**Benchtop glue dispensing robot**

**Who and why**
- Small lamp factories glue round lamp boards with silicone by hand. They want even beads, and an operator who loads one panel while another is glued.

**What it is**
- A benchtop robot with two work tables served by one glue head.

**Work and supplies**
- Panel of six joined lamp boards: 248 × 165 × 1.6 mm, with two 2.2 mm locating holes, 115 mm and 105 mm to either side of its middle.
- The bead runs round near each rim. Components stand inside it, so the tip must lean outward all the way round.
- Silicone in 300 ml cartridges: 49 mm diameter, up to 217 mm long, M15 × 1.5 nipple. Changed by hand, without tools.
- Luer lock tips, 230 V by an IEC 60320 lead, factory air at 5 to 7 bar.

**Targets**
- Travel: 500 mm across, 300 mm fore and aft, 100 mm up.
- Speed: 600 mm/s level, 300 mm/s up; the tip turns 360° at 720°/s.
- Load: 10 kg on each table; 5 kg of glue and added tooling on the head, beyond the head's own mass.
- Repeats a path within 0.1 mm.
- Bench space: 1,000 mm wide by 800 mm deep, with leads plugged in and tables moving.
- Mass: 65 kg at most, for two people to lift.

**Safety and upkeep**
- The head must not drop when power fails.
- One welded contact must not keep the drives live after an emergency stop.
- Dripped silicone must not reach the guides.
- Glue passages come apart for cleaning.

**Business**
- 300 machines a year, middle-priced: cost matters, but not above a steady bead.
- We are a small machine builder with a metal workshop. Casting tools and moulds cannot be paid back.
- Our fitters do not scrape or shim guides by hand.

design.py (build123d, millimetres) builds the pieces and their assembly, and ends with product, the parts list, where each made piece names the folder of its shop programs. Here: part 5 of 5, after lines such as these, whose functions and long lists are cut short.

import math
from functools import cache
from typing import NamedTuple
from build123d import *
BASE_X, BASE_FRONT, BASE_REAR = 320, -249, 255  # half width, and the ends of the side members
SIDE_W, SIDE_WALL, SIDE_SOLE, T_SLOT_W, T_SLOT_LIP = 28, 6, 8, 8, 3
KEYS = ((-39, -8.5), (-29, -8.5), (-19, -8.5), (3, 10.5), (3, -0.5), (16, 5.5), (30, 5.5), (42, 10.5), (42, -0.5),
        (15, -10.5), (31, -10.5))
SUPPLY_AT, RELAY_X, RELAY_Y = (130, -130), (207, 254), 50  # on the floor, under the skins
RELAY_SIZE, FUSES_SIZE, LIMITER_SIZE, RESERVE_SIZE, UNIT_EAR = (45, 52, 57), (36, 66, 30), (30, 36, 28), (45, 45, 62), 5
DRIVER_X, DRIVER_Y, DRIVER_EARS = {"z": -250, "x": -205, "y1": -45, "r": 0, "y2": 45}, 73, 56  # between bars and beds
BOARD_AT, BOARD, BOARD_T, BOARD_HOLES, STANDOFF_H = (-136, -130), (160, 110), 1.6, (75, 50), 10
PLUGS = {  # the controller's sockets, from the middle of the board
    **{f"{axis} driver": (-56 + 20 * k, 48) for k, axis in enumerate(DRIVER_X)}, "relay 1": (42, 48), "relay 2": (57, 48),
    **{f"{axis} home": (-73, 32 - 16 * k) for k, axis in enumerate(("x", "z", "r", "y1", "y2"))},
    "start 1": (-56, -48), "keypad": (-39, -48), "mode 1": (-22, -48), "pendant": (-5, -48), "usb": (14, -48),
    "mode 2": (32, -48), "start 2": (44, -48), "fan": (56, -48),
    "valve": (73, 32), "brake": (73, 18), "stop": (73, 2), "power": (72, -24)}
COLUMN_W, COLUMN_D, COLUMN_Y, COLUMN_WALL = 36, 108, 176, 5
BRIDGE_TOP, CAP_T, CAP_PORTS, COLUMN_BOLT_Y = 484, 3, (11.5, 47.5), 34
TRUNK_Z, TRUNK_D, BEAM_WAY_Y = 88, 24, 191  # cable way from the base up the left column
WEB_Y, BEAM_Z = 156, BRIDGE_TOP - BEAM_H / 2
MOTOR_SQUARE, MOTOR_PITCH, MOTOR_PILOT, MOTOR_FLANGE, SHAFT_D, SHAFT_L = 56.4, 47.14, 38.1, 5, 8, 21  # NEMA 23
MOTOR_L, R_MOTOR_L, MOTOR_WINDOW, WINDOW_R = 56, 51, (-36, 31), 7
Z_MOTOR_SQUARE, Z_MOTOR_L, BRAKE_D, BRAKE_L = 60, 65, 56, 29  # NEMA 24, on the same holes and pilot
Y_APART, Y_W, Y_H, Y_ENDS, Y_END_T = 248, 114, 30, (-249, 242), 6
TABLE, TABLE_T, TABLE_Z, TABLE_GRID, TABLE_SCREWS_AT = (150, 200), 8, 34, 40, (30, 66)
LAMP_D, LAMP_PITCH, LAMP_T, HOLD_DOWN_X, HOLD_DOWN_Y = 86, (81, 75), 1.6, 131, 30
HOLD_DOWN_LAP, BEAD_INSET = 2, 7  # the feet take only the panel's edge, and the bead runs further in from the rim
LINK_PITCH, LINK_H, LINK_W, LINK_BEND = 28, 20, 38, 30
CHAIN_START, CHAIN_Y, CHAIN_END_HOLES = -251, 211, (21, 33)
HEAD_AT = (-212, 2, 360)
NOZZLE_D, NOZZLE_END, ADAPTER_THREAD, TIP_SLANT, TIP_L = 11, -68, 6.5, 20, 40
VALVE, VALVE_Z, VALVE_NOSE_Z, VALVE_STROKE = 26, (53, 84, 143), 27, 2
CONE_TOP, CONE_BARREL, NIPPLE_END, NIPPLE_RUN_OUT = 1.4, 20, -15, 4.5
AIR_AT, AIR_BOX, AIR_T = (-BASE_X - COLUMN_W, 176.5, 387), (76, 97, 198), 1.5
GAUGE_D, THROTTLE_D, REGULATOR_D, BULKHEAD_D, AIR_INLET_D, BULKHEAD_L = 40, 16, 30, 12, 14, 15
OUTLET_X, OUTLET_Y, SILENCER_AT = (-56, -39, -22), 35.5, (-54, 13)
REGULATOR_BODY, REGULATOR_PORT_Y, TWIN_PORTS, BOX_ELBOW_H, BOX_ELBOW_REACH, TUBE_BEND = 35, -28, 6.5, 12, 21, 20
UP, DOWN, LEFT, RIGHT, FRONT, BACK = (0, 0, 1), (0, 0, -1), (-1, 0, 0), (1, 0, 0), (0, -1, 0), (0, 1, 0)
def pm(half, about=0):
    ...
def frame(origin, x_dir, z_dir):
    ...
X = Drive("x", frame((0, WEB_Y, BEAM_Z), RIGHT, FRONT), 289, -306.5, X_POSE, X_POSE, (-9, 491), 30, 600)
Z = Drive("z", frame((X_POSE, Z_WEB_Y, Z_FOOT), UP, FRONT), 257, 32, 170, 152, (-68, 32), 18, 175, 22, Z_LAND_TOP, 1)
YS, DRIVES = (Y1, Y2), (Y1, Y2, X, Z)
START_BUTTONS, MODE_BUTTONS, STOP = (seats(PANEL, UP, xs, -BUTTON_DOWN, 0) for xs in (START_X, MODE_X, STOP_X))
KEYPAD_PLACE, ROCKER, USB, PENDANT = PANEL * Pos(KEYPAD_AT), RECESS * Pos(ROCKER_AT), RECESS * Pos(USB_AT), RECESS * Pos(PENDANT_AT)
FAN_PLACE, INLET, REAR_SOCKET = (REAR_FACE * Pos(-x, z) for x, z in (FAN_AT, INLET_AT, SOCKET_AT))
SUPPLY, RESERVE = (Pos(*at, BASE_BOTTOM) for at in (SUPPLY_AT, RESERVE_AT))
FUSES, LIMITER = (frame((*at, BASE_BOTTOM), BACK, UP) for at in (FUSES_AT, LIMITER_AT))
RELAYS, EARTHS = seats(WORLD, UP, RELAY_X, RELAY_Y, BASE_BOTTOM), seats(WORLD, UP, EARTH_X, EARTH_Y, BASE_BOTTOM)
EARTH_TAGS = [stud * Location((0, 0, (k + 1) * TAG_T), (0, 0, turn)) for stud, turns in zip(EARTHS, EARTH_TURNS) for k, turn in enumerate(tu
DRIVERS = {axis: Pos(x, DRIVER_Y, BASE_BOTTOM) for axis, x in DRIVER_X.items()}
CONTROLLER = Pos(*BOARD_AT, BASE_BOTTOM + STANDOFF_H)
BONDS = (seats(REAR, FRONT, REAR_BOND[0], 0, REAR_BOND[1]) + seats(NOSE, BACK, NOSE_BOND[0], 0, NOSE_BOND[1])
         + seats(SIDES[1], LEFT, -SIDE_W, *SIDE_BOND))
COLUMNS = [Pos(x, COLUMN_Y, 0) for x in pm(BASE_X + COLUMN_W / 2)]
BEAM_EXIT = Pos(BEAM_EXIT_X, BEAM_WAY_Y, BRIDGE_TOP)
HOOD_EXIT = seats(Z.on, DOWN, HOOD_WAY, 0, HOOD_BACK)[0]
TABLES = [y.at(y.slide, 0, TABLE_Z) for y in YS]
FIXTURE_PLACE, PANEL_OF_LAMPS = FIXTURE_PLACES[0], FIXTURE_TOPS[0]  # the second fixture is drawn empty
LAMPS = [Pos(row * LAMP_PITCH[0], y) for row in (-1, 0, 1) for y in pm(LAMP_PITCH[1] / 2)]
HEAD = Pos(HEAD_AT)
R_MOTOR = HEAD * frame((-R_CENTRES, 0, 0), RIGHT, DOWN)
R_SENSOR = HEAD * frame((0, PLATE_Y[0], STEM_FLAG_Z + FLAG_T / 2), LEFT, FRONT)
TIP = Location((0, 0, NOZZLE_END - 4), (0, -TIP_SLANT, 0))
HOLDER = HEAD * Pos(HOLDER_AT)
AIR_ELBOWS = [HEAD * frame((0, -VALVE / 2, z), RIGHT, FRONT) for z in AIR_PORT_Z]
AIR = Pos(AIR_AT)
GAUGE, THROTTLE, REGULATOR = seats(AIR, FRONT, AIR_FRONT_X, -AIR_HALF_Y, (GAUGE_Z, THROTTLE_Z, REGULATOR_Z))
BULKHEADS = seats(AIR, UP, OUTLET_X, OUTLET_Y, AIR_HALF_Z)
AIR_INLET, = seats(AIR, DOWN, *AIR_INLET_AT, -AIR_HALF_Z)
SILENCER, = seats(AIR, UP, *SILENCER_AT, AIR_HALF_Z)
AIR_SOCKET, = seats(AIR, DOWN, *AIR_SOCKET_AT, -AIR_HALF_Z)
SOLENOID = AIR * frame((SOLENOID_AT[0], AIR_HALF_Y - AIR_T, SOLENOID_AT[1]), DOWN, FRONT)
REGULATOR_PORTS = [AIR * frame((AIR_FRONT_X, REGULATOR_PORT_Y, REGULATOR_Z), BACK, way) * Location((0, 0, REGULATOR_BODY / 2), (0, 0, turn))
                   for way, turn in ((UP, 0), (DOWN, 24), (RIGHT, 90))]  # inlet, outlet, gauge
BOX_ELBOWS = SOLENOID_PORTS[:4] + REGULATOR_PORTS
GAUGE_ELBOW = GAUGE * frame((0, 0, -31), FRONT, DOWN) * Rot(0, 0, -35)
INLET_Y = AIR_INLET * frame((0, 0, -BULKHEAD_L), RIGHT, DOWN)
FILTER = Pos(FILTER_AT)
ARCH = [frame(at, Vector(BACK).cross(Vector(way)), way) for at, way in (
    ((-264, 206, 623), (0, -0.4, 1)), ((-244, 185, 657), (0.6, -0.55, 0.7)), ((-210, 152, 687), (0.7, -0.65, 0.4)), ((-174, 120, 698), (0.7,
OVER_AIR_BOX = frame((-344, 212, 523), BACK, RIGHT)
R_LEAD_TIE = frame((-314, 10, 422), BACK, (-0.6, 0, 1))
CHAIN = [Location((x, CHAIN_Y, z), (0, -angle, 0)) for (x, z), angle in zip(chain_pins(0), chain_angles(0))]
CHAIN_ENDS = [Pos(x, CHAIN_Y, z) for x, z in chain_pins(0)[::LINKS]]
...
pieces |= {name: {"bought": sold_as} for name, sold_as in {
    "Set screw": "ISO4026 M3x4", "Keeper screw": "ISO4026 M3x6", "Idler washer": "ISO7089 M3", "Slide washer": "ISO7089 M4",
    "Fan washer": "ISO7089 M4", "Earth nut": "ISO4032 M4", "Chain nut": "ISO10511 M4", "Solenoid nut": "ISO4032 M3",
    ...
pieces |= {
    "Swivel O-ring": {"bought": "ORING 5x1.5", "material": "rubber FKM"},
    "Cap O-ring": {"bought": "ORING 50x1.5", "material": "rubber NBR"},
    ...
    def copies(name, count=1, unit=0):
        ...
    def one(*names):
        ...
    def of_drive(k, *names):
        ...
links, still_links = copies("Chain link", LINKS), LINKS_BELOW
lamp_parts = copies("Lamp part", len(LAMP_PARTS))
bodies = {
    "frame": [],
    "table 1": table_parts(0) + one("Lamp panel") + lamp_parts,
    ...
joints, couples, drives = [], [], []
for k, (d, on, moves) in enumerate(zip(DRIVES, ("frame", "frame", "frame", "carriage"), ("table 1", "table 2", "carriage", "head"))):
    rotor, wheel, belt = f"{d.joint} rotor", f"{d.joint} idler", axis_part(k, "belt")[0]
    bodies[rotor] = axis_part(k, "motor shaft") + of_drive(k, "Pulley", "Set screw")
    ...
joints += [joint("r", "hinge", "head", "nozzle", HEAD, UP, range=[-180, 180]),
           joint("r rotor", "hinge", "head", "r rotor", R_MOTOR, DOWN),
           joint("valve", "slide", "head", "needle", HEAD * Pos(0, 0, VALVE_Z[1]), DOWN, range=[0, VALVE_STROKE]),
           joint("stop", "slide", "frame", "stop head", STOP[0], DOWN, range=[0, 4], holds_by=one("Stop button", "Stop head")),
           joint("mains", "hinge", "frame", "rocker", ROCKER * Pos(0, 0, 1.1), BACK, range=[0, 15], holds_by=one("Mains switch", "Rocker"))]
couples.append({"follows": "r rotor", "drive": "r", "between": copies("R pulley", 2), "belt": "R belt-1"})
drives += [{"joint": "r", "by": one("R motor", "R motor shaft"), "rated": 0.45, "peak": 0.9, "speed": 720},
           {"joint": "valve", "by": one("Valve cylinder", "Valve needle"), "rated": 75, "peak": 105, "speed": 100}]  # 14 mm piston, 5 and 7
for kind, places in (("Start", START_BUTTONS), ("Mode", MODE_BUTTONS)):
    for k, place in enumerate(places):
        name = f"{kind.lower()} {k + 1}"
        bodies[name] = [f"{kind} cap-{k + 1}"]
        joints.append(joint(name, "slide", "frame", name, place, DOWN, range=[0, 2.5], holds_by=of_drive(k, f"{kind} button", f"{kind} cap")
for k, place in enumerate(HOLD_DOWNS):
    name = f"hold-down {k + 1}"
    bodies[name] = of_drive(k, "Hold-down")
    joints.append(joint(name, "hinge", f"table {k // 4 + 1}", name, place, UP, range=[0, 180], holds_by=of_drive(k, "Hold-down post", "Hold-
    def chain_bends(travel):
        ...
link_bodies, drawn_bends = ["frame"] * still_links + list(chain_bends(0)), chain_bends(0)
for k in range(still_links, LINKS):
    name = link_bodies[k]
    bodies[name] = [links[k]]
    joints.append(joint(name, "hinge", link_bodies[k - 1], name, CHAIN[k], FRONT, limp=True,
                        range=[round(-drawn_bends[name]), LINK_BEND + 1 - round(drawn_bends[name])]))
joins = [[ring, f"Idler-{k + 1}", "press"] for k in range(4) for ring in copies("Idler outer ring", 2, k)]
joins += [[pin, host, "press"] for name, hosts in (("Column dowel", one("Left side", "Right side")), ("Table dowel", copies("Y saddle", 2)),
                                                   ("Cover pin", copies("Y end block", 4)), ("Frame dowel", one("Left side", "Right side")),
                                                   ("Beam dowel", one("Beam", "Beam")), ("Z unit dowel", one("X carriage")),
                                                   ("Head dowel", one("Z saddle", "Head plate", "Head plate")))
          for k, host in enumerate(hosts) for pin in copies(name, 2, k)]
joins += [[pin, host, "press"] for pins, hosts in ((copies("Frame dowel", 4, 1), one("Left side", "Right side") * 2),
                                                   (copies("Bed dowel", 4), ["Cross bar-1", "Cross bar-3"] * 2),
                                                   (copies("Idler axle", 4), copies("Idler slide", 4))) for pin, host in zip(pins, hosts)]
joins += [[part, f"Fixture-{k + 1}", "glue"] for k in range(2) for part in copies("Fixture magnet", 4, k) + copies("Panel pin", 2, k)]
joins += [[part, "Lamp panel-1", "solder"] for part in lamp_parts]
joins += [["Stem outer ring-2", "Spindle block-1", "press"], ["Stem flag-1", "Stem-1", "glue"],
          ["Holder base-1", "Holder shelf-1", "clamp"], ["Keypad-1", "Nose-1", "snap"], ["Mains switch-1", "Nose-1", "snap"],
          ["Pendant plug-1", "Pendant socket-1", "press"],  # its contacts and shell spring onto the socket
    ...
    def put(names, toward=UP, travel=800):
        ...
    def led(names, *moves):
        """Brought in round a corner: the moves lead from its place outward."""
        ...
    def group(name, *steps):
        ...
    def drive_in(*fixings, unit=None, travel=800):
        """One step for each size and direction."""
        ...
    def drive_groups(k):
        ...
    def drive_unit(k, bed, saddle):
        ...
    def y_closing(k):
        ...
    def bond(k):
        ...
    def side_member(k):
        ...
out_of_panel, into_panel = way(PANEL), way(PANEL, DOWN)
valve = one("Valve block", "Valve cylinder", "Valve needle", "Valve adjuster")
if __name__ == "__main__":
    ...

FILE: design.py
    order = [
        put("Floor-1"), put(one("Power supply", "Fuse block", "Inrush limiter", "Z reserve") + copies("Stop relay", 2) + copies("Stepper driver", 5)
                            + copies("Standoff", 4)),
        *drive_in(SUPPLY_SCREWS, DRIVER_SCREWS, RELAY_SCREWS, EARTH_SCREWS, STANDOFF_SCREWS),
        put(copies("Earth washer", 3, 1)), put([f"Earth tag-{k}" for k in (4, 5, 7)]), put([f"Earth tag-{k}" for k in (6, 8)]),
        put(copies("Earth lock washer", 3)), put(copies("Earth nut", 3)), put("Controller board-1"), *drive_in(BOARD_SCREWS),
        group("left side", *side_member(0), put("Trunk bush-1", RIGHT)), group("right side", *side_member(1), *bond(2)),
        put("@left side"), put("@right side"), *drive_in(FLOOR_SCREWS, unit=0), *drive_in(FEET), put("Cross bar-1"), *drive_in(BAR_SCREWS, unit=0),
        group("nose", put("Nose-1"), led(one("USB socket"), (BACK, 6), (UP, 25), (BACK, 100)), *drive_in(USB_SCREWS),
              put("Pendant socket-1", FRONT), *drive_in(JACK_POSTS), put(one("Mains switch", "Rocker"), FRONT),
              put(one("Keypad", "Keypad foil", "Display", "Keypad lamp") + copies("Key", len(KEYS)), out_of_panel),
              *[put(of_drive(k, f"{kind} button", f"{kind} cap"), out_of_panel) for kind in ("Start", "Mode") for k in range(2)],
              put(one("Stop button", "Stop head"), out_of_panel), put(copies("Button nut", 4) + one("Stop nut"), into_panel),
              put("Nose cap-1", LEFT), put("Nose cap-2", RIGHT), *drive_in(NOSE_CAP_SCREWS), *bond(1)),
        put("@nose", FRONT), *drive_in(NOSE_SCREWS), *drive_in(FLOOR_SCREWS, unit=1),
        group("rear", put("Rear member-1"), put("Fan-1", FRONT), put(one("Mains inlet", "Valve lead socket"), BACK), put("Socket nut-1", FRONT),
              put(copies("Fan washer", 4), FRONT), *drive_in(FAN_SCREWS, INLET_SCREWS), *bond(0)),
        put("@rear", BACK), *drive_in(REAR_SCREWS), *drive_in(FLOOR_SCREWS, unit=2),
        put(["Cross bar-2", "Cross bar-3"]), *drive_in(BAR_SCREWS, unit=1), *drive_in(BAR_SCREWS, unit=2),
        put(copies("Bed dowel", 4)), put(copies("Deck strip", 2))]
    for k in range(2):
        order += [*drive_groups(k), group(f"Y unit {k + 1}", *drive_unit(k, of_drive(k, "Y bed"), of_drive(k, "Y saddle"))),
                  put(f"@Y unit {k + 1}"), *drive_in(BED_SCREWS, unit=k)]
    order += [
        led(one("Side skin", "Right skin", "Middle skin"), (UP, 4), (BACK, 800)), *drive_in(DECK_SCREWS), *y_closing(0), *y_closing(1),
        *drive_groups(2), group("x saddle", put("X carriage-1"), put(copies("Z unit dowel", 2), FRONT)),
        group("beam", *drive_unit(2, "Beam-1", "@x saddle"), put("Motor hatch-1", BACK), *drive_in(HATCH_SCREWS), put("Grommet-1"),
              put(copies("Beam dowel", 2, 0), LEFT), put(copies("Beam dowel", 2, 1), RIGHT)),
        put(copies("Column dowel", 2, 0), LEFT), put("Left column-1", LEFT), *drive_in(COLUMN_BOLTS, unit=0),
        put("Beam bush-1", RIGHT), put("@beam", RIGHT), *drive_in(BEAM_BOLTS, unit=0),
        put(copies("Column dowel", 2, 1), RIGHT), put("Right column-1", RIGHT), *drive_in(COLUMN_BOLTS, BEAM_BOLTS, unit=1),
        put(copies("Column cap", 2)), *drive_in(COLUMN_CAP_SCREWS), put("X cover-1", FRONT), *drive_in(X_COVER_FIXING),
        *drive_groups(3), group("z saddle", put("Z saddle-1"), put(copies("Head dowel", 2), FRONT)),
        group("Z unit", *drive_unit(3, "Z housing-1", "@z saddle"), put("Z foot-1", DOWN), put("Z top-1"), *drive_in(Z_END_SCREWS),
              put("Motor hood-1", BACK), *drive_in(HOOD_SCREWS), put("Grommet-2", BACK), put("Z cover-1", FRONT), *drive_in(Z_COVER_SCREWS),
              put("Chain bracket-1", BACK), *drive_in(BRACKET_SCREWS)),
        put("@Z unit", FRONT), *drive_in(Z_MOUNT_SCREWS), put("Fixed chain end-1", BACK), *drive_in(CHAIN_SCREWS),
        put("Moving chain end-1"), *drive_in(CHAIN_BOLTS), led(copies("Chain nut", 2), (DOWN, 10), (BACK, 200)),
        *[{"put": [link], "in_place": "opened"} for link in links],  # each link's cheeks spring over the studs of the last
        group("spindle block", put("Spindle block-1"), put(["Stem inner ring-2", "Stem outer ring-2"]), put("Keeper screw-1", FRONT),
              put(["Stem inner ring-1", "Stem outer ring-1"]), put("Drag screw-1", FRONT)),  # the drag screw is nipped up once the nozzle is tight
        group("valve", put(valve), put("Valve spacer-1", BACK), *drive_in(VALVE_SCREWS)),
        group("r motor", put(one("R motor", "R motor shaft")), put("R pulley-1", DOWN), put("Set screw-5", RIGHT)),
        group("stem", put("Stem-1"), put("Stem flag-1", DOWN), put("Swivel O-ring-1")),
        group("head", put("Head plate-1"), put(copies("Head dowel", 6)[2:], FRONT), put("Home sensor-5", FRONT), *drive_in(SENSOR_FIXING, unit=4),
              put("Motor shelf-1", FRONT), *drive_in(SHELF_SCREWS, unit=0), put("@r motor"), *drive_in(MOTOR_SCREWS, unit=4),
              put("@spindle block", FRONT), *drive_in(SHELF_SCREWS, unit=1), led(["Stem spacer-2"], (UP, 8), (FRONT, 200)),
              led(["Stem spacer-1"], (DOWN, 8), (FRONT, 200)), put("R pulley-2", FRONT), {"put": ["R belt-1"], "in_place": "threaded"},
              put("@stem"), put("Nozzle-1", DOWN), put("Set screw-6", RIGHT), put("Luer adapter-1", DOWN), put("Dispensing tip-1", way(TIP, DOWN)),
              put("Holder shelf-1", FRONT), *drive_in(SHELF_SCREWS, unit=2)),
        put("@head", FRONT), *drive_in(HEAD_SCREWS), led(["@valve"], (UP, 15), (FRONT, 300)), *drive_in(MOUNT_SCREWS),
        put(copies("Air elbow", 2) + ["Glue elbow-1"], FRONT), put("Glue tube-1", LEFT), put("Glue elbow-2", LEFT),
        group("holder tube", put("Holder tube-1"), put("Cap O-ring-1"), put("Holder cap-1"), put("Cap fitting-1")),
        group("holder", put("Holder base-1"), put("Outlet cone-1", DOWN), put(one("Tube O-ring", "Cartridge gasket")), put("Cartridge-1"),
              put("@holder tube")),
        put("@holder"), *drive_in(CLAMP_FIXING),
        put("Air box strap-1", LEFT), *drive_in(STRAP_SCREWS),
        group("solenoid", put("Solenoid valve-1"), put(copies("Box elbow", 2), RIGHT), put(copies("Box elbow", 2, 1) + one("Port silencer"), LEFT)),
        group("regulator", put("Glue regulator-1"), *[put(f"Box elbow-{5 + k}", way(at)) for k, at in enumerate(REGULATOR_PORTS)]),
        group("air box", put("Air box-1"), put(one("Gauge", "Gauge dial", "Gauge hand"), FRONT), led(one("Gauge nut"), (BACK, 40), (RIGHT, 200)),
              led(one("Gauge elbow"), (BACK, 10), (RIGHT, 200)),
              led(one("Suck-back throttle"), (BACK, 25), (RIGHT, 200)), led(["@regulator"], (BACK, 35), (RIGHT, 200)),
              put(one("Throttle nut", "Regulator nut"), FRONT), put(copies("Bulkhead union", 3) + one("Silencer")),
              put(["Air inlet-1", "Valve lead socket-2"], DOWN), led(copies("Bulkhead nut", 4), (DOWN, 16), (RIGHT, 200)),
              led(["Socket nut-2"], (UP, 19), (BACK, 30), (RIGHT, 200)), led(one("Air inlet nut"), (UP, 19), (RIGHT, 200)),
              led(one("Inlet branch"), (UP, 15), (RIGHT, 200)), put("@solenoid", RIGHT), *drive_in(SOLENOID_SCREWS),
              led(copies("Solenoid nut", 2), (FRONT, 8), (RIGHT, 200))),
        put("@air box", LEFT), *drive_in(AIR_BOX_SCREWS, travel=60), put("Valve lead plug-1", BACK), led(["Valve lead plug-2"], (DOWN, 10), (LEFT, 200)),
        put("Filter bracket-1", LEFT), *drive_in(FILTER_SCREWS),
        led(one("Filter regulator", "Filter bowl", "Filter gauge", "Filter dial"), (DOWN, 42), (LEFT, 200)),
        led(one("Filter ring"), (UP, 42), (LEFT, 200)), put("Slide valve-1", FRONT), put("Supply coupling-1", FRONT),
        put(one("Pendant plug") + copies("Thumb screw", 2), FRONT), {"put": copies("Cable tie", 4) + one("Lead tie"), "in_place": "tied"},
        group("lamp panel", put("Lamp panel-1"), put(lamp_parts)),
        put(copies("Fixture", 2), UP, 60), *drive_in(FIXTURE_SCREWS, travel=60), put(copies("Panel pin", 4) + copies("Fixture magnet", 8), UP, 40),
        led(["@lamp panel"], (UP, 10), (FRONT, 400)),
        *[put(of_drive(k, "Hold-down post", "Hold-down"), UP, 40) for k in range(8)], *drive_in(HOLD_DOWN_SCREWS, travel=40)]

    # ============================================================ Wiring and tubes
    # 230 V, 2 A: fused inlet - mains switch (both poles) - power supply. The incoming earth has a stud and a nut of its own in the floor;
    #   two more studs, with two tags each, earth the supply, the rear member, the nose and the right side, on washers that bite through the coat.
    #   The bare cross bars earth the left side and the deck, whose underside is masked over them. The bridge carries 24 V only.
    # 24 V, 14.6 A: the power supply feeds only 2.5 mm2 wire, to the stop relays, the limiter and the fuse block; every thinner wire lies behind a fuse.
    # 24 V control, 0.8 A: fuse 3 A - controller (fuse 1.5 A) - fan, 5 V converter, and both contacts of the stop button.
    #   Each contact feeds the coil of one stop relay, which a diode and a capacitor hold in for 0.2 s more. The first also feeds the Z brake
    #   (0.2 A) and the solenoid valve (0.13 A), with no such delay. So a stop shuts the valve and sets the brake in 20 ms, while the drives still
    #   hold and the controller ramps them down; then either relay cuts the drives. The controller closes the coils' return only after
    #   the left mode button (reset) is pressed, and only if both mirror contacts have shown their relays open.
    # 24 V drives, 12 A: both stop relays in series - inrush limiter - the fuse block's common feed - a fuse of 5 A for each driver
    #   (2.8 A a phase, R 2 A). The limiter's relay bridges its NTC after 0.3 s; only then does the controller enable the drivers and lift the brake.
    #   The Z driver draws through a reserve of 22 mF, which holds it for 90 ms when the mains fail. The controller sets the brake
    #   as soon as it measures under 22 V, and also on any driver's alarm.
    # 5 V, 0.7 A: controller - step, direction, enable and alarm of each driver, five home sensors, keypad, pendant and USB stick.
    # On the controller, signals plug into JST XH. Each kind of 24 V lead has a plug of its own: the fan PH 2-way, the relays PH 4-way,
    #   the valve VH 2-way, the brake Micro-Fit 2-way and the stop button Micro-Fit 2 x 2.
    # Each motor has a four-core lead from its driver; those of Z and R run through the drag chain. The steppers have no encoders.
    # Air, 5 to 7 bar, all in 6 mm tube: slide valve (vents when shut) - filter regulator - Y in the air box; from there through the glue regulator,
    #   with its gauge, to the cartridge (clear), and through the solenoid valve to open (blue) and, by way of the throttle, to shut (red) the valve.
    def on(body, *points):
        return [(body, list(p)) for p in points]

    def fixed(*points):
        return on("frame", *points)

    def cable(d, finish, *stretches, hanging=False):
        stops = [stretches[0][0]]
        for body, p in [stop for stretch in stretches for stop in stretch][1:]:
            last, leg = Vector(stops[-1][1]), Vector(p) - Vector(stops[-1][1])
            if body == stops[-1][0] == "frame" and leg.length > 70 and not hanging:  # long runs are tied down straight
                stops += fixed(last + leg.normalized() * 25, Vector(p) - leg.normalized() * 25)
            stops.append((body, p))
        points = [Vector(p) for _, p in stops]
        legs = [(b - a) / (b - a).length ** 2 for a, b in zip(points, points[1:])]  # the shorter leg sets the direction
        ways = [legs[0]] + [a + b for a, b in zip(legs, legs[1:])] + [legs[-1]]
        return {"d": d, "finish": finish,
                "through": [[body, [round(v, 1) for v in p], [round(v, 3) for v in w.normalized()]] for (body, p), w in zip(stops, ways)]}

    def bent_way(radius, *corners):
        """Straight runs between the corners, which are rounded."""
        corners = [Vector(corner) for corner in corners]
        points = [corners[0]]
        for before, corner, after in zip(corners, corners[1:], corners[2:]):
            back, ahead = (before - corner).normalized(), (after - corner).normalized()
            half = math.radians(back.get_angle(ahead)) / 2
            reach, middle = radius / math.tan(half), corner + (back + ahead).normalized() * radius * (1 / math.sin(half) - 1)
            points += [p for p in (corner + back * reach, middle, corner + ahead * reach) if (p - points[-1]).length > 2]
        return fixed(*points, corners[-1])

    def rising(place, x, y, z, rise=12):
        return [point(place, x, y, z), point(place, x, y, z + rise)]

    def from_board(name, rise=14):
        return fixed(*rising(CONTROLLER, *PLUGS[name], BOARD_T + 6, rise))

    def from_supply(k):
        """Terminals 0 to 8: L, N, earth, three times minus and three times plus."""
        return fixed(*rising(SUPPLY, 100, 9.5 * (k - 4), 18, 20))

    def onto(place, x, y, z, rise=12):
        return fixed(*rising(place, x, y, z, rise)[::-1])

    def up_the_column(y, z):
        """From the base through the left side member and column into the beam; y and z set its lane."""
        x = COLUMNS[0].position.X
        return fixed((-255, COLUMN_Y + y, TRUNK_Z + z), (-BASE_X + SIDE_W, COLUMN_Y + y, TRUNK_Z + z), (-BASE_X, COLUMN_Y + y, TRUNK_Z + z),
                     (x - z, COLUMN_Y + y, TRUNK_Z + 30), (x - z - 5, BEAM_WAY_Y + y, BEAM_Z - z - 22),
                     (-BASE_X - 9, BEAM_WAY_Y + y, BEAM_Z - z - 1), (-BASE_X, BEAM_WAY_Y + y, BEAM_Z - z))

    def out_of_beam(y, z):
        return fixed(point(BEAM_EXIT, z * 0.8, y * 0.8, -14), point(BEAM_EXIT, z * 0.8, y * 0.8, 4), (-292, CHAIN_Y - 8 + y, BRIDGE_TOP + 20))

    def through_chain(y, z):
        return ([(body, point(link, LINK_PITCH / 2, y, z)) for body, link in zip(link_bodies, CHAIN)]
                + on("carriage", point(CHAIN_ENDS[1], -14, y, -z)))

    def into_hood(lane, *inside):
        return on("carriage", (-245, CHAIN_Y + lane, 596), (-264, CHAIN_Y + lane, 572), (-258, CHAIN_Y + 11, 538 + lane),
                  point(HOOD_EXIT, 0, lane, 8), point(HOOD_EXIT, 0, lane, -8), *inside)

    def from_driver(axis, y):
        return fixed(*rising(DRIVERS[axis], 7.5, y, 85, 10))

    def from_fuse(k):
        return fixed(*rising(FUSES, *FUSE_TERMINALS[k], FUSES_SIZE[2]))

    def from_relay(k, terminal):
        return fixed(*rising(RELAYS[k], *RELAY_TERMINALS[terminal], RELAY_SIZE[2], 8))

    def motor_socket(place, length):
        return [point(place, -MOTOR_SQUARE / 2 - 5 - reach, 0, 7 - length) for reach in (14, 0)]

    BLACK, SIGNAL, LIVE, NEUTRAL, EARTH_WIRE = "black rubber", "grey plastic", "brown plastic", "blue plastic", "green plastic"
    PLUS, MINUS, RED_TUBE, BLUE_TUBE = "red plastic", "black plastic", "#f0404a plastic", "#1f2fb4 plastic"
    cables = []
    for finish, side, terminal in ((LIVE, -1, 0), (NEUTRAL, 1, 1)):
        cables += [cable(2.6, finish, fixed(*rising(INLET, 7 * side, 3, -31, -14), (284, 150, 66 + 3 * side), (284, -200, 66 + 3 * side),
                                            (246, -244, 68 + 3 * side), point(ROCKER, 5, 15 + 3 * side, -37), point(ROCKER, 5, 5.5 * side, -25))),
                   cable(2.6, finish, fixed(point(ROCKER, -5, 5.5 * side, -25), point(ROCKER, -5, 15 + 3 * side, -37), (232, -244, 68 + 3 * side),
                                            (230, -205, 72 + 3 * side)), from_supply(terminal)[::-1])]
    rear_tag, nose_tag, side_tag = (fixed(point(at, -15, 0, 3.5), point(at, -26, 0, 7)) for at in BONDS)
    stud_tags = [fixed(point(at, -26, 0, 5), point(at, -15, 0, 2.5)) for at in EARTH_TAGS]
    cables += [
        cable(2.6, EARTH_WIRE, fixed(*rising(INLET, 0, 7, -31, -14), (232, 168, 66), (234, 156, 44)), stud_tags[0]),
        cable(2.6, EARTH_WIRE, from_supply(2), fixed((196, -110, 72), (182, -68, 66), (176, -36, 34), (176, 135, 30)), stud_tags[1]),
        cable(2.6, EARTH_WIRE, rear_tag, fixed((150, 234, 38), (162, 224, 32)), stud_tags[2]),
        cable(2.6, EARTH_WIRE, nose_tag, fixed((180, -220, 32), (270, -205, 30), (283, -170, 30), (283, 130, 30)), stud_tags[3]),
        cable(2.6, EARTH_WIRE, side_tag, fixed((283, 20, 66), (283, 44, 44), (283, 125, 40), (246, 156, 36)), stud_tags[4]),
        cable(3.6, PLUS, from_supply(8), fixed((224, -60, 92), (223, 10, 102)), from_relay(0, 2)[::-1]),
        cable(3.6, PLUS, from_relay(0, 5), fixed((246, 69, 106)), from_relay(1, 5)[::-1]),
        cable(3.6, PLUS, from_relay(1, 2), fixed((264, 8, 102), (248, -36, 86)), onto(LIMITER, *LIMITER_TERMINALS[0], LIMITER_SIZE[2])),
        cable(3.6, PLUS, onto(LIMITER, *LIMITER_TERMINALS[1], LIMITER_SIZE[2])[::-1], fixed((200, -34, 78), (178, 6, 74), (178, 76, 74), (190, 96, 78)),
              from_fuse(6)[::-1]),
        cable(3.6, MINUS, from_supply(4), fixed((217, -117, 76), (216, -76, 76)), onto(LIMITER, *LIMITER_TERMINALS[2], LIMITER_SIZE[2])),
        cable(3.6, PLUS, from_supply(7), fixed((238, -68, 100), (244, 20, 112), (247, 76, 112)), from_fuse(1)[::-1]),
        cable(3.6, MINUS, from_supply(5), fixed((248, -80, 100), (256, 20, 112), (256, 76, 112)), from_fuse(0)[::-1]),
        cable(4.5, BLACK, from_fuse(8), fixed((232, 142, 78), (176, 140, 60), (150, 100, 50), (140, -40, 50), (-20, -60, 66), (-50, -130, 76)),
              from_board("power")[::-1]),
        cable(4, SIGNAL, from_board("stop"), fixed((-92, -134, 86), (-232, -142, 90), (-262, -212, 80), (-272, -238, 78)),
              onto(STOP[0], 5, 4, -38, -10)),
        cable(3.5, BLACK, from_board("fan"), fixed((-56, -166, 84), (-30, -90, 80), (76, -30, 45), (76, 190, 45),
                                                   point(FAN_PLACE, -55, -32, -20), point(FAN_PLACE, -40, -32, -20))),
        *[cable(4, SIGNAL, from_board(f"relay {k + 1}"), fixed((-60, -52 - 6 * k, 92), (160, -14 - 6 * k, 96), (RELAY_X[k] - 20, 14, 99 + 8 * k)),
                from_relay(k, 0)[::-1]) for k in range(2)],
        cable(4.5, BLACK, from_fuse(9), fixed((224, 146, 84), (160, 150, 40), (-150, 150, 34), (-178, 110, 34), (-178, -10, 40), (-205, -60, 96), (-232, -82, 112)),
              onto(RESERVE, 0, -12, RESERVE_SIZE[2])),
        cable(4.5, BLACK, onto(RESERVE, 0, 12, RESERVE_SIZE[2], 8)[::-1], fixed((-252, -36, 110), (-256, 14, 111), (-252, 52, 130)), from_driver("z", -2)[::-1])]
    for k, (axis, x) in enumerate(DRIVER_X.items()):
        cables.append(cable(4, SIGNAL, from_board(f"{axis} driver"), fixed((x + 14, -14, 84 + 4 * k), (x + 7.5, 18, 112), (x + 7.5, 34, 130)),
                            from_driver(axis, -24)[::-1]))
        if axis != "z":
            cables.append(cable(4.5, BLACK, from_fuse(9 + k), fixed((210 - 9 * k, 142, 82 - 4 * k), (150, 142, 74 - 5 * k), (x + 56, 142, 74 - 5 * k),
                                                                    (x + 23, 120, 84), (x + 21, 100, 114), (x + 17, 82, 131)), from_driver(axis, -2)[::-1]))
    for name, place, depth in (("start 1", START_BUTTONS[0], 36), ("start 2", START_BUTTONS[1], 36), ("mode 1", MODE_BUTTONS[0], 36),
                               ("mode 2", MODE_BUTTONS[1], 36), ("keypad", KEYPAD_PLACE, 14), ("pendant", PENDANT, 10), ("usb", USB, 25)):
        x = place.position.X
        cables.append(cable(3, SIGNAL, from_board(name), fixed((x - math.copysign(20, x), -215, 78), (x, -246, 78)), onto(place, 0, 0, -depth, -8)))
    for d in YS:
        x = d.on.position.X
        cables += [cable(5.5, BLACK, from_driver(d.joint, 14), fixed((x * 0.5 + 7.5, 90, 132), (x * 0.86, 108, 108), *motor_socket(d.at(d.motor), MOTOR_L))),
                   cable(2.5, BLACK, from_board(f"{d.joint} home"), fixed((x - 30, -165, 92)), onto(d.sensor, 0, 0, 0, -20))]

    def driver_to_column(axis, y, z, *by):
        return from_driver(axis, 14) + fixed((DRIVER_X[axis] + 7.5, 105, 132), (DRIVER_X[axis] + 7.5, 128, 111), *by) + up_the_column(y, z)

    def board_to_column(name, y, z):
        return from_board(name) + fixed((-168 + y, -40, 74 + z), (-168 + y, 130, 88 + z), (-205, 176 + y, 88 + z)) + up_the_column(y, z)

    def in_arch(x, y):
        return on("carriage", *[point(at, x, y) for at in ARCH])

    def past_holder(finish, lane, *arch):
        across = lane - 1
        return cable(6, finish, fixed(*rising(BULKHEADS[lane], 0, 0, 2, 14), (OUTLET_X[lane] - 338, 212 - 6 * across, 517 + 3 * abs(across)),
                                      point(OVER_AIR_BOX, -3.3 * across, 5.7 * abs(across) - 3.8), (-272, CHAIN_Y - 8 * across, 497)),
                     through_chain(-8 * across, -3.5), on("carriage", (-245, CHAIN_Y - 8 * across, 606)), *arch)

    cables += [
        cable(5.5, BLACK, driver_to_column("x", -6, -4, (-212, 158, 90)), fixed((-280, 192, 432), *motor_socket(X.at(X.motor), MOTOR_L))),
        cable(2.5, BLACK, board_to_column("x home", 0, -8), fixed((-300, 186, 440)), onto(X.sensor, 0, 0, 0, -14)),
        cable(5.5, BLACK, driver_to_column("z", -4, 3, (-238, 154, 96)), out_of_beam(-4, 3), through_chain(-10.5, 4),
              into_hood(-4, point(Z.at(Z.motor), -Z_MOTOR_SQUARE / 2 - 3, -4, 2 - Z_MOTOR_L))),
        cable(3, BLACK, board_to_column("brake", 1, -3), out_of_beam(1, -3), through_chain(1.5, 4), into_hood(1, point(Z.at(Z.motor), -BRAKE_D / 2, 0, -77))),
        cable(2.5, BLACK, board_to_column("z home", 5, -5), out_of_beam(5, -5), through_chain(6, 4),
              into_hood(5, point(Z.sensor, -3, 16, -50), point(Z.sensor, -9, 6, -24), point(Z.sensor, -9, 3, -11), point(Z.sensor, -4, 0, -6),
                        point(Z.sensor, 0, 0, -3), point(Z.sensor))),
        cable(5.5, BLACK, driver_to_column("r", 3, 4, (-20, 150, 106), (-160, 152, 106), (-215, 179, 94)), out_of_beam(3, 4), through_chain(-4.5, 4),
              on("carriage", (-245, 206, 600)), in_arch(-4, -1),
              on("head", (-166, 95, 680), (-184, 65, 634), (-227, 28, 592), (-309, 22, 555), (-345, 26, 523), (-353, 24, 490), (-333, 18, 456),
                 point(R_LEAD_TIE, z=4), point(R_LEAD_TIE), *motor_socket(R_MOTOR, R_MOTOR_L))),
        cable(2.5, BLACK, board_to_column("r home", 8, 0), out_of_beam(8, 0), through_chain(10, 4),
              on("carriage", (-243, 220, 600)), in_arch(4.8, 2),
              on("head", (-152, 80, 686), (-142, 50, 661), (-135, 35, 628), (-176, 25, 503), (-184, 24, 400),
                 point(R_SENSOR, -20, 0, 5), point(R_SENSOR, -11, 0, 1.2))),
        past_holder(RED_TUBE, 0, in_arch(2.2, -3.2),
                    on("head", (-140, 66, 682), (-114, 30, 648), (-108, 5, 588), (-134, -12, 520), point(AIR_ELBOWS[1], 34, 0, 9), point(AIR_ELBOWS[1], 12, 0, 9))),
        past_holder("clear", 1, on("carriage", (-272, 216, 612), (-298, 205, 651), (-330, 190, 703)),
                    on("head", (-348, 160, 757), (-351, 110, 802), (-322, 20, 806), point(HOLDER_CAP, -2, 5, 43), point(HOLDER_CAP, z=20), point(HOLDER_CAP, z=5))),
        past_holder(BLUE_TUBE, 2, in_arch(0, 3.9),
                    on("head", (-138, 66, 691), (-107, 30, 655), (-103, 3, 591), (-140, -12, 535), point(AIR_ELBOWS[0], 32, 0, 9), point(AIR_ELBOWS[0], 12, 0, 9))),
        cable(3.5, BLACK, from_board("valve"), fixed((-100, -60, 66), (-150, 0, 55), (-155, 135, 55), (-232, 195, 58)), onto(REAR_SOCKET, 0, 0, -18, -14)),
        cable(5, BLACK, fixed(*rising(REAR_SOCKET, 0, 0, 31, 14), (-290, 330, 25), (-420, 290, 6), (-470, 200, 40), (-445, 175, 150)), onto(AIR_SOCKET, 0, 0, 31, 20), hanging=True),
        cable(3.5, BLACK, onto(AIR_SOCKET, 0, 0, -18, -4)[::-1], fixed(point(AIR, -65, 6, -66), point(AIR, -66, 28, -70), point(AIR, -46, 39, -76),
                                                                        point(AIR, -22, 38, -74)), onto(SOLENOID * frame((63, 26, 9), BACK, RIGHT), 0, 0, 0, 8)),
        cable(6, BLACK, fixed(*rising(PENDANT, 0, 0, 51, 14), (122, -395, 30), (100, -440, 3))),
        cable(6, "clear", fixed(*rising(filter_inlet, 0, 0, 48, 18), (-400, 62, 100), (-450, 90, 30), (-520, 140, 4)), hanging=True),
        cable(6, "clear", fixed(*rising(FILTER * frame((0, 24, -13), RIGHT, BACK), 0, 0, 0, 20), (-400, 228, 110), (-440, 195, 30), (-452, 135, 50),
                                (-432, 125, 150), (-404, 160, 230)), onto(AIR_INLET, 0, 0, 2, 20), hanging=True)]

    def out_of(elbow, run, height=BOX_ELBOW_H):
        """A tube's end in its elbow, and the corner so far beyond the collar."""
        return [point(elbow, BOX_ELBOW_REACH + along, 0, height) for along in (-8, run)]

    def under_top(union, run):
        return [point(union, z=-BULKHEAD_L - run), point(union, z=-6)]

    opens, shuts, supply, exhaust, regulator_in, regulator_out, regulator_gauge = BOX_ELBOWS
    branches = [rising(INLET_Y, x, 0, 14, 22) for x in pm(TWIN_PORTS)]
    throttle_out, throttle_in = (rising(THROTTLE, x, 0, -AIR_T - 10, -run) for x, run in zip(pm(TWIN_PORTS), (52, 20)))
    cables += [cable(6, finish, bent_way(TUBE_BEND, *corners)) for finish, corners in (
        ("clear", branches[1][:1] + out_of(regulator_in, 25)[::-1]),
        ("clear", branches[0] + out_of(supply, 14)[::-1]),
        ("clear", out_of(regulator_out, 24) + [point(AIR, -23, 13, 40)] + under_top(BULKHEADS[1], 9)),
        ("clear", out_of(regulator_gauge, 20) + out_of(GAUGE_ELBOW, 10, BOX_ELBOW_H + 4)[::-1]),
        (BLUE_TUBE, out_of(opens, 8) + under_top(BULKHEADS[2], 8)),
        (RED_TUBE, out_of(shuts, 8) + throttle_in[::-1]),
        (RED_TUBE, throttle_out + [point(AIR, -46.5, 15, 40)] + under_top(BULKHEADS[0], 8)),
        ("clear", out_of(exhaust, 10) + under_top(SILENCER, 8)))]

    def glide(start, end, seconds):
        count = max(1, math.ceil(abs(end["x"] - start["x"]) / 8))
        poses = [{name: start[name] + (end[name] - start[name]) * (k + 1) / count for name in end} for k in range(count)]
        return [{"move": {name: round(value, 4) for name, value in
                          (pose | {name: bend - drawn_bends[name] for name, bend in chain_bends(pose["x"]).items()}).items()},
                 "seconds": round(seconds / count, 3), "steady": True} for pose in poses]

    def over(lamp, angle, z, valve=0):
        """The tip stands over the lamp's rim and leans outward."""
        x, y, _ = point(PANEL_OF_LAMPS * lamp)
        radius = LAMP_D / 2 - BEAD_INSET - TIP_L * math.sin(math.radians(TIP_SLANT))
        return {"x": x + radius * math.cos(math.radians(angle)) - HEAD_AT[0], "y1": HEAD_AT[1] - y - radius * math.sin(math.radians(angle)),
                "y2": 0, "z": z, "r": angle, "valve": valve}

    parked = dict.fromkeys(("x", "y1", "y2", "z", "r", "valve"), 0)
    tip_end = point(HEAD * TIP, z=-TIP_L)
    down = point(PANEL_OF_LAMPS, z=LAMP_T + 1)[2] - tip_end[2]  # the tip runs 1 mm over the boards
    poses, lifted = [(parked, 0)], down + 30
    for lamp, first, step in ((LAMPS[3], -180, 30), (LAMPS[2], 180, -30)):
        poses += [(over(lamp, first, lifted), 0.5), (over(lamp, first, down), 0.2), (over(lamp, first, down, VALVE_STROKE), 0.1)]
        poses += [(over(lamp, first + step * k, down, VALVE_STROKE), 0.1) for k in range(1, 13)]
        poses += [(over(lamp, -first, down), 0.1), (over(lamp, -first, lifted), 0.2)]
    poses += [(parked | {"x": Y_APART / 2 - HEAD_AT[0], "y2": 160, "z": 20}, 1), (parked | {"x": Y_APART / 2 - HEAD_AT[0], "y2": 160, "z": down}, 0.4)]
    show = [step for (start, _), (end, seconds) in zip(poses, poses[1:]) for step in glide(start, end, seconds)]

    product = {
        "name": "Benchtop glue dispensing robot",
        "yearly": 300,
        "pieces": pieces, "bodies": bodies, "joins": joins, "joints": joints, "couples": couples, "drives": drives,
        "loops": [{"between": [link_bodies[-1], "carriage"], "at": point(CHAIN_ENDS[1]), "axis": list(BACK)}],
        "tools": [{"on": "Dispensing tip-1", "at": tip_end, "payload_kg": 0},
                  {"on": "Head plate-1", "at": point(HOLDER), "payload_kg": 5},
                  *[{"on": f"Table-{k + 1}", "at": point(TABLES[k], z=TABLE_T), "payload_kg": 10} for k in range(2)]],
        "carries": [{"on": ["Fixture-1"], "newtons": 100}, {"on": ["Fixture-2"], "newtons": 100}],
        "cables": cables, "order": order, "show": show,
        "spec": {"grams": 57500,
                 "volts": 230, "watts": 350,
                 "loads": [{"in": "Holder tube-1", "bar": 7}],
                 "flows": [{"of": "silicone adhesive", "bar": 5, "in": point(HOLDER, z=CONE_TOP - 4), "out": point(HEAD * TIP, z=1 - TIP_L),
                            "open": {"valve": VALVE_STROKE}, "shut": {"valve": 0}, "bore": 0.8}]}}
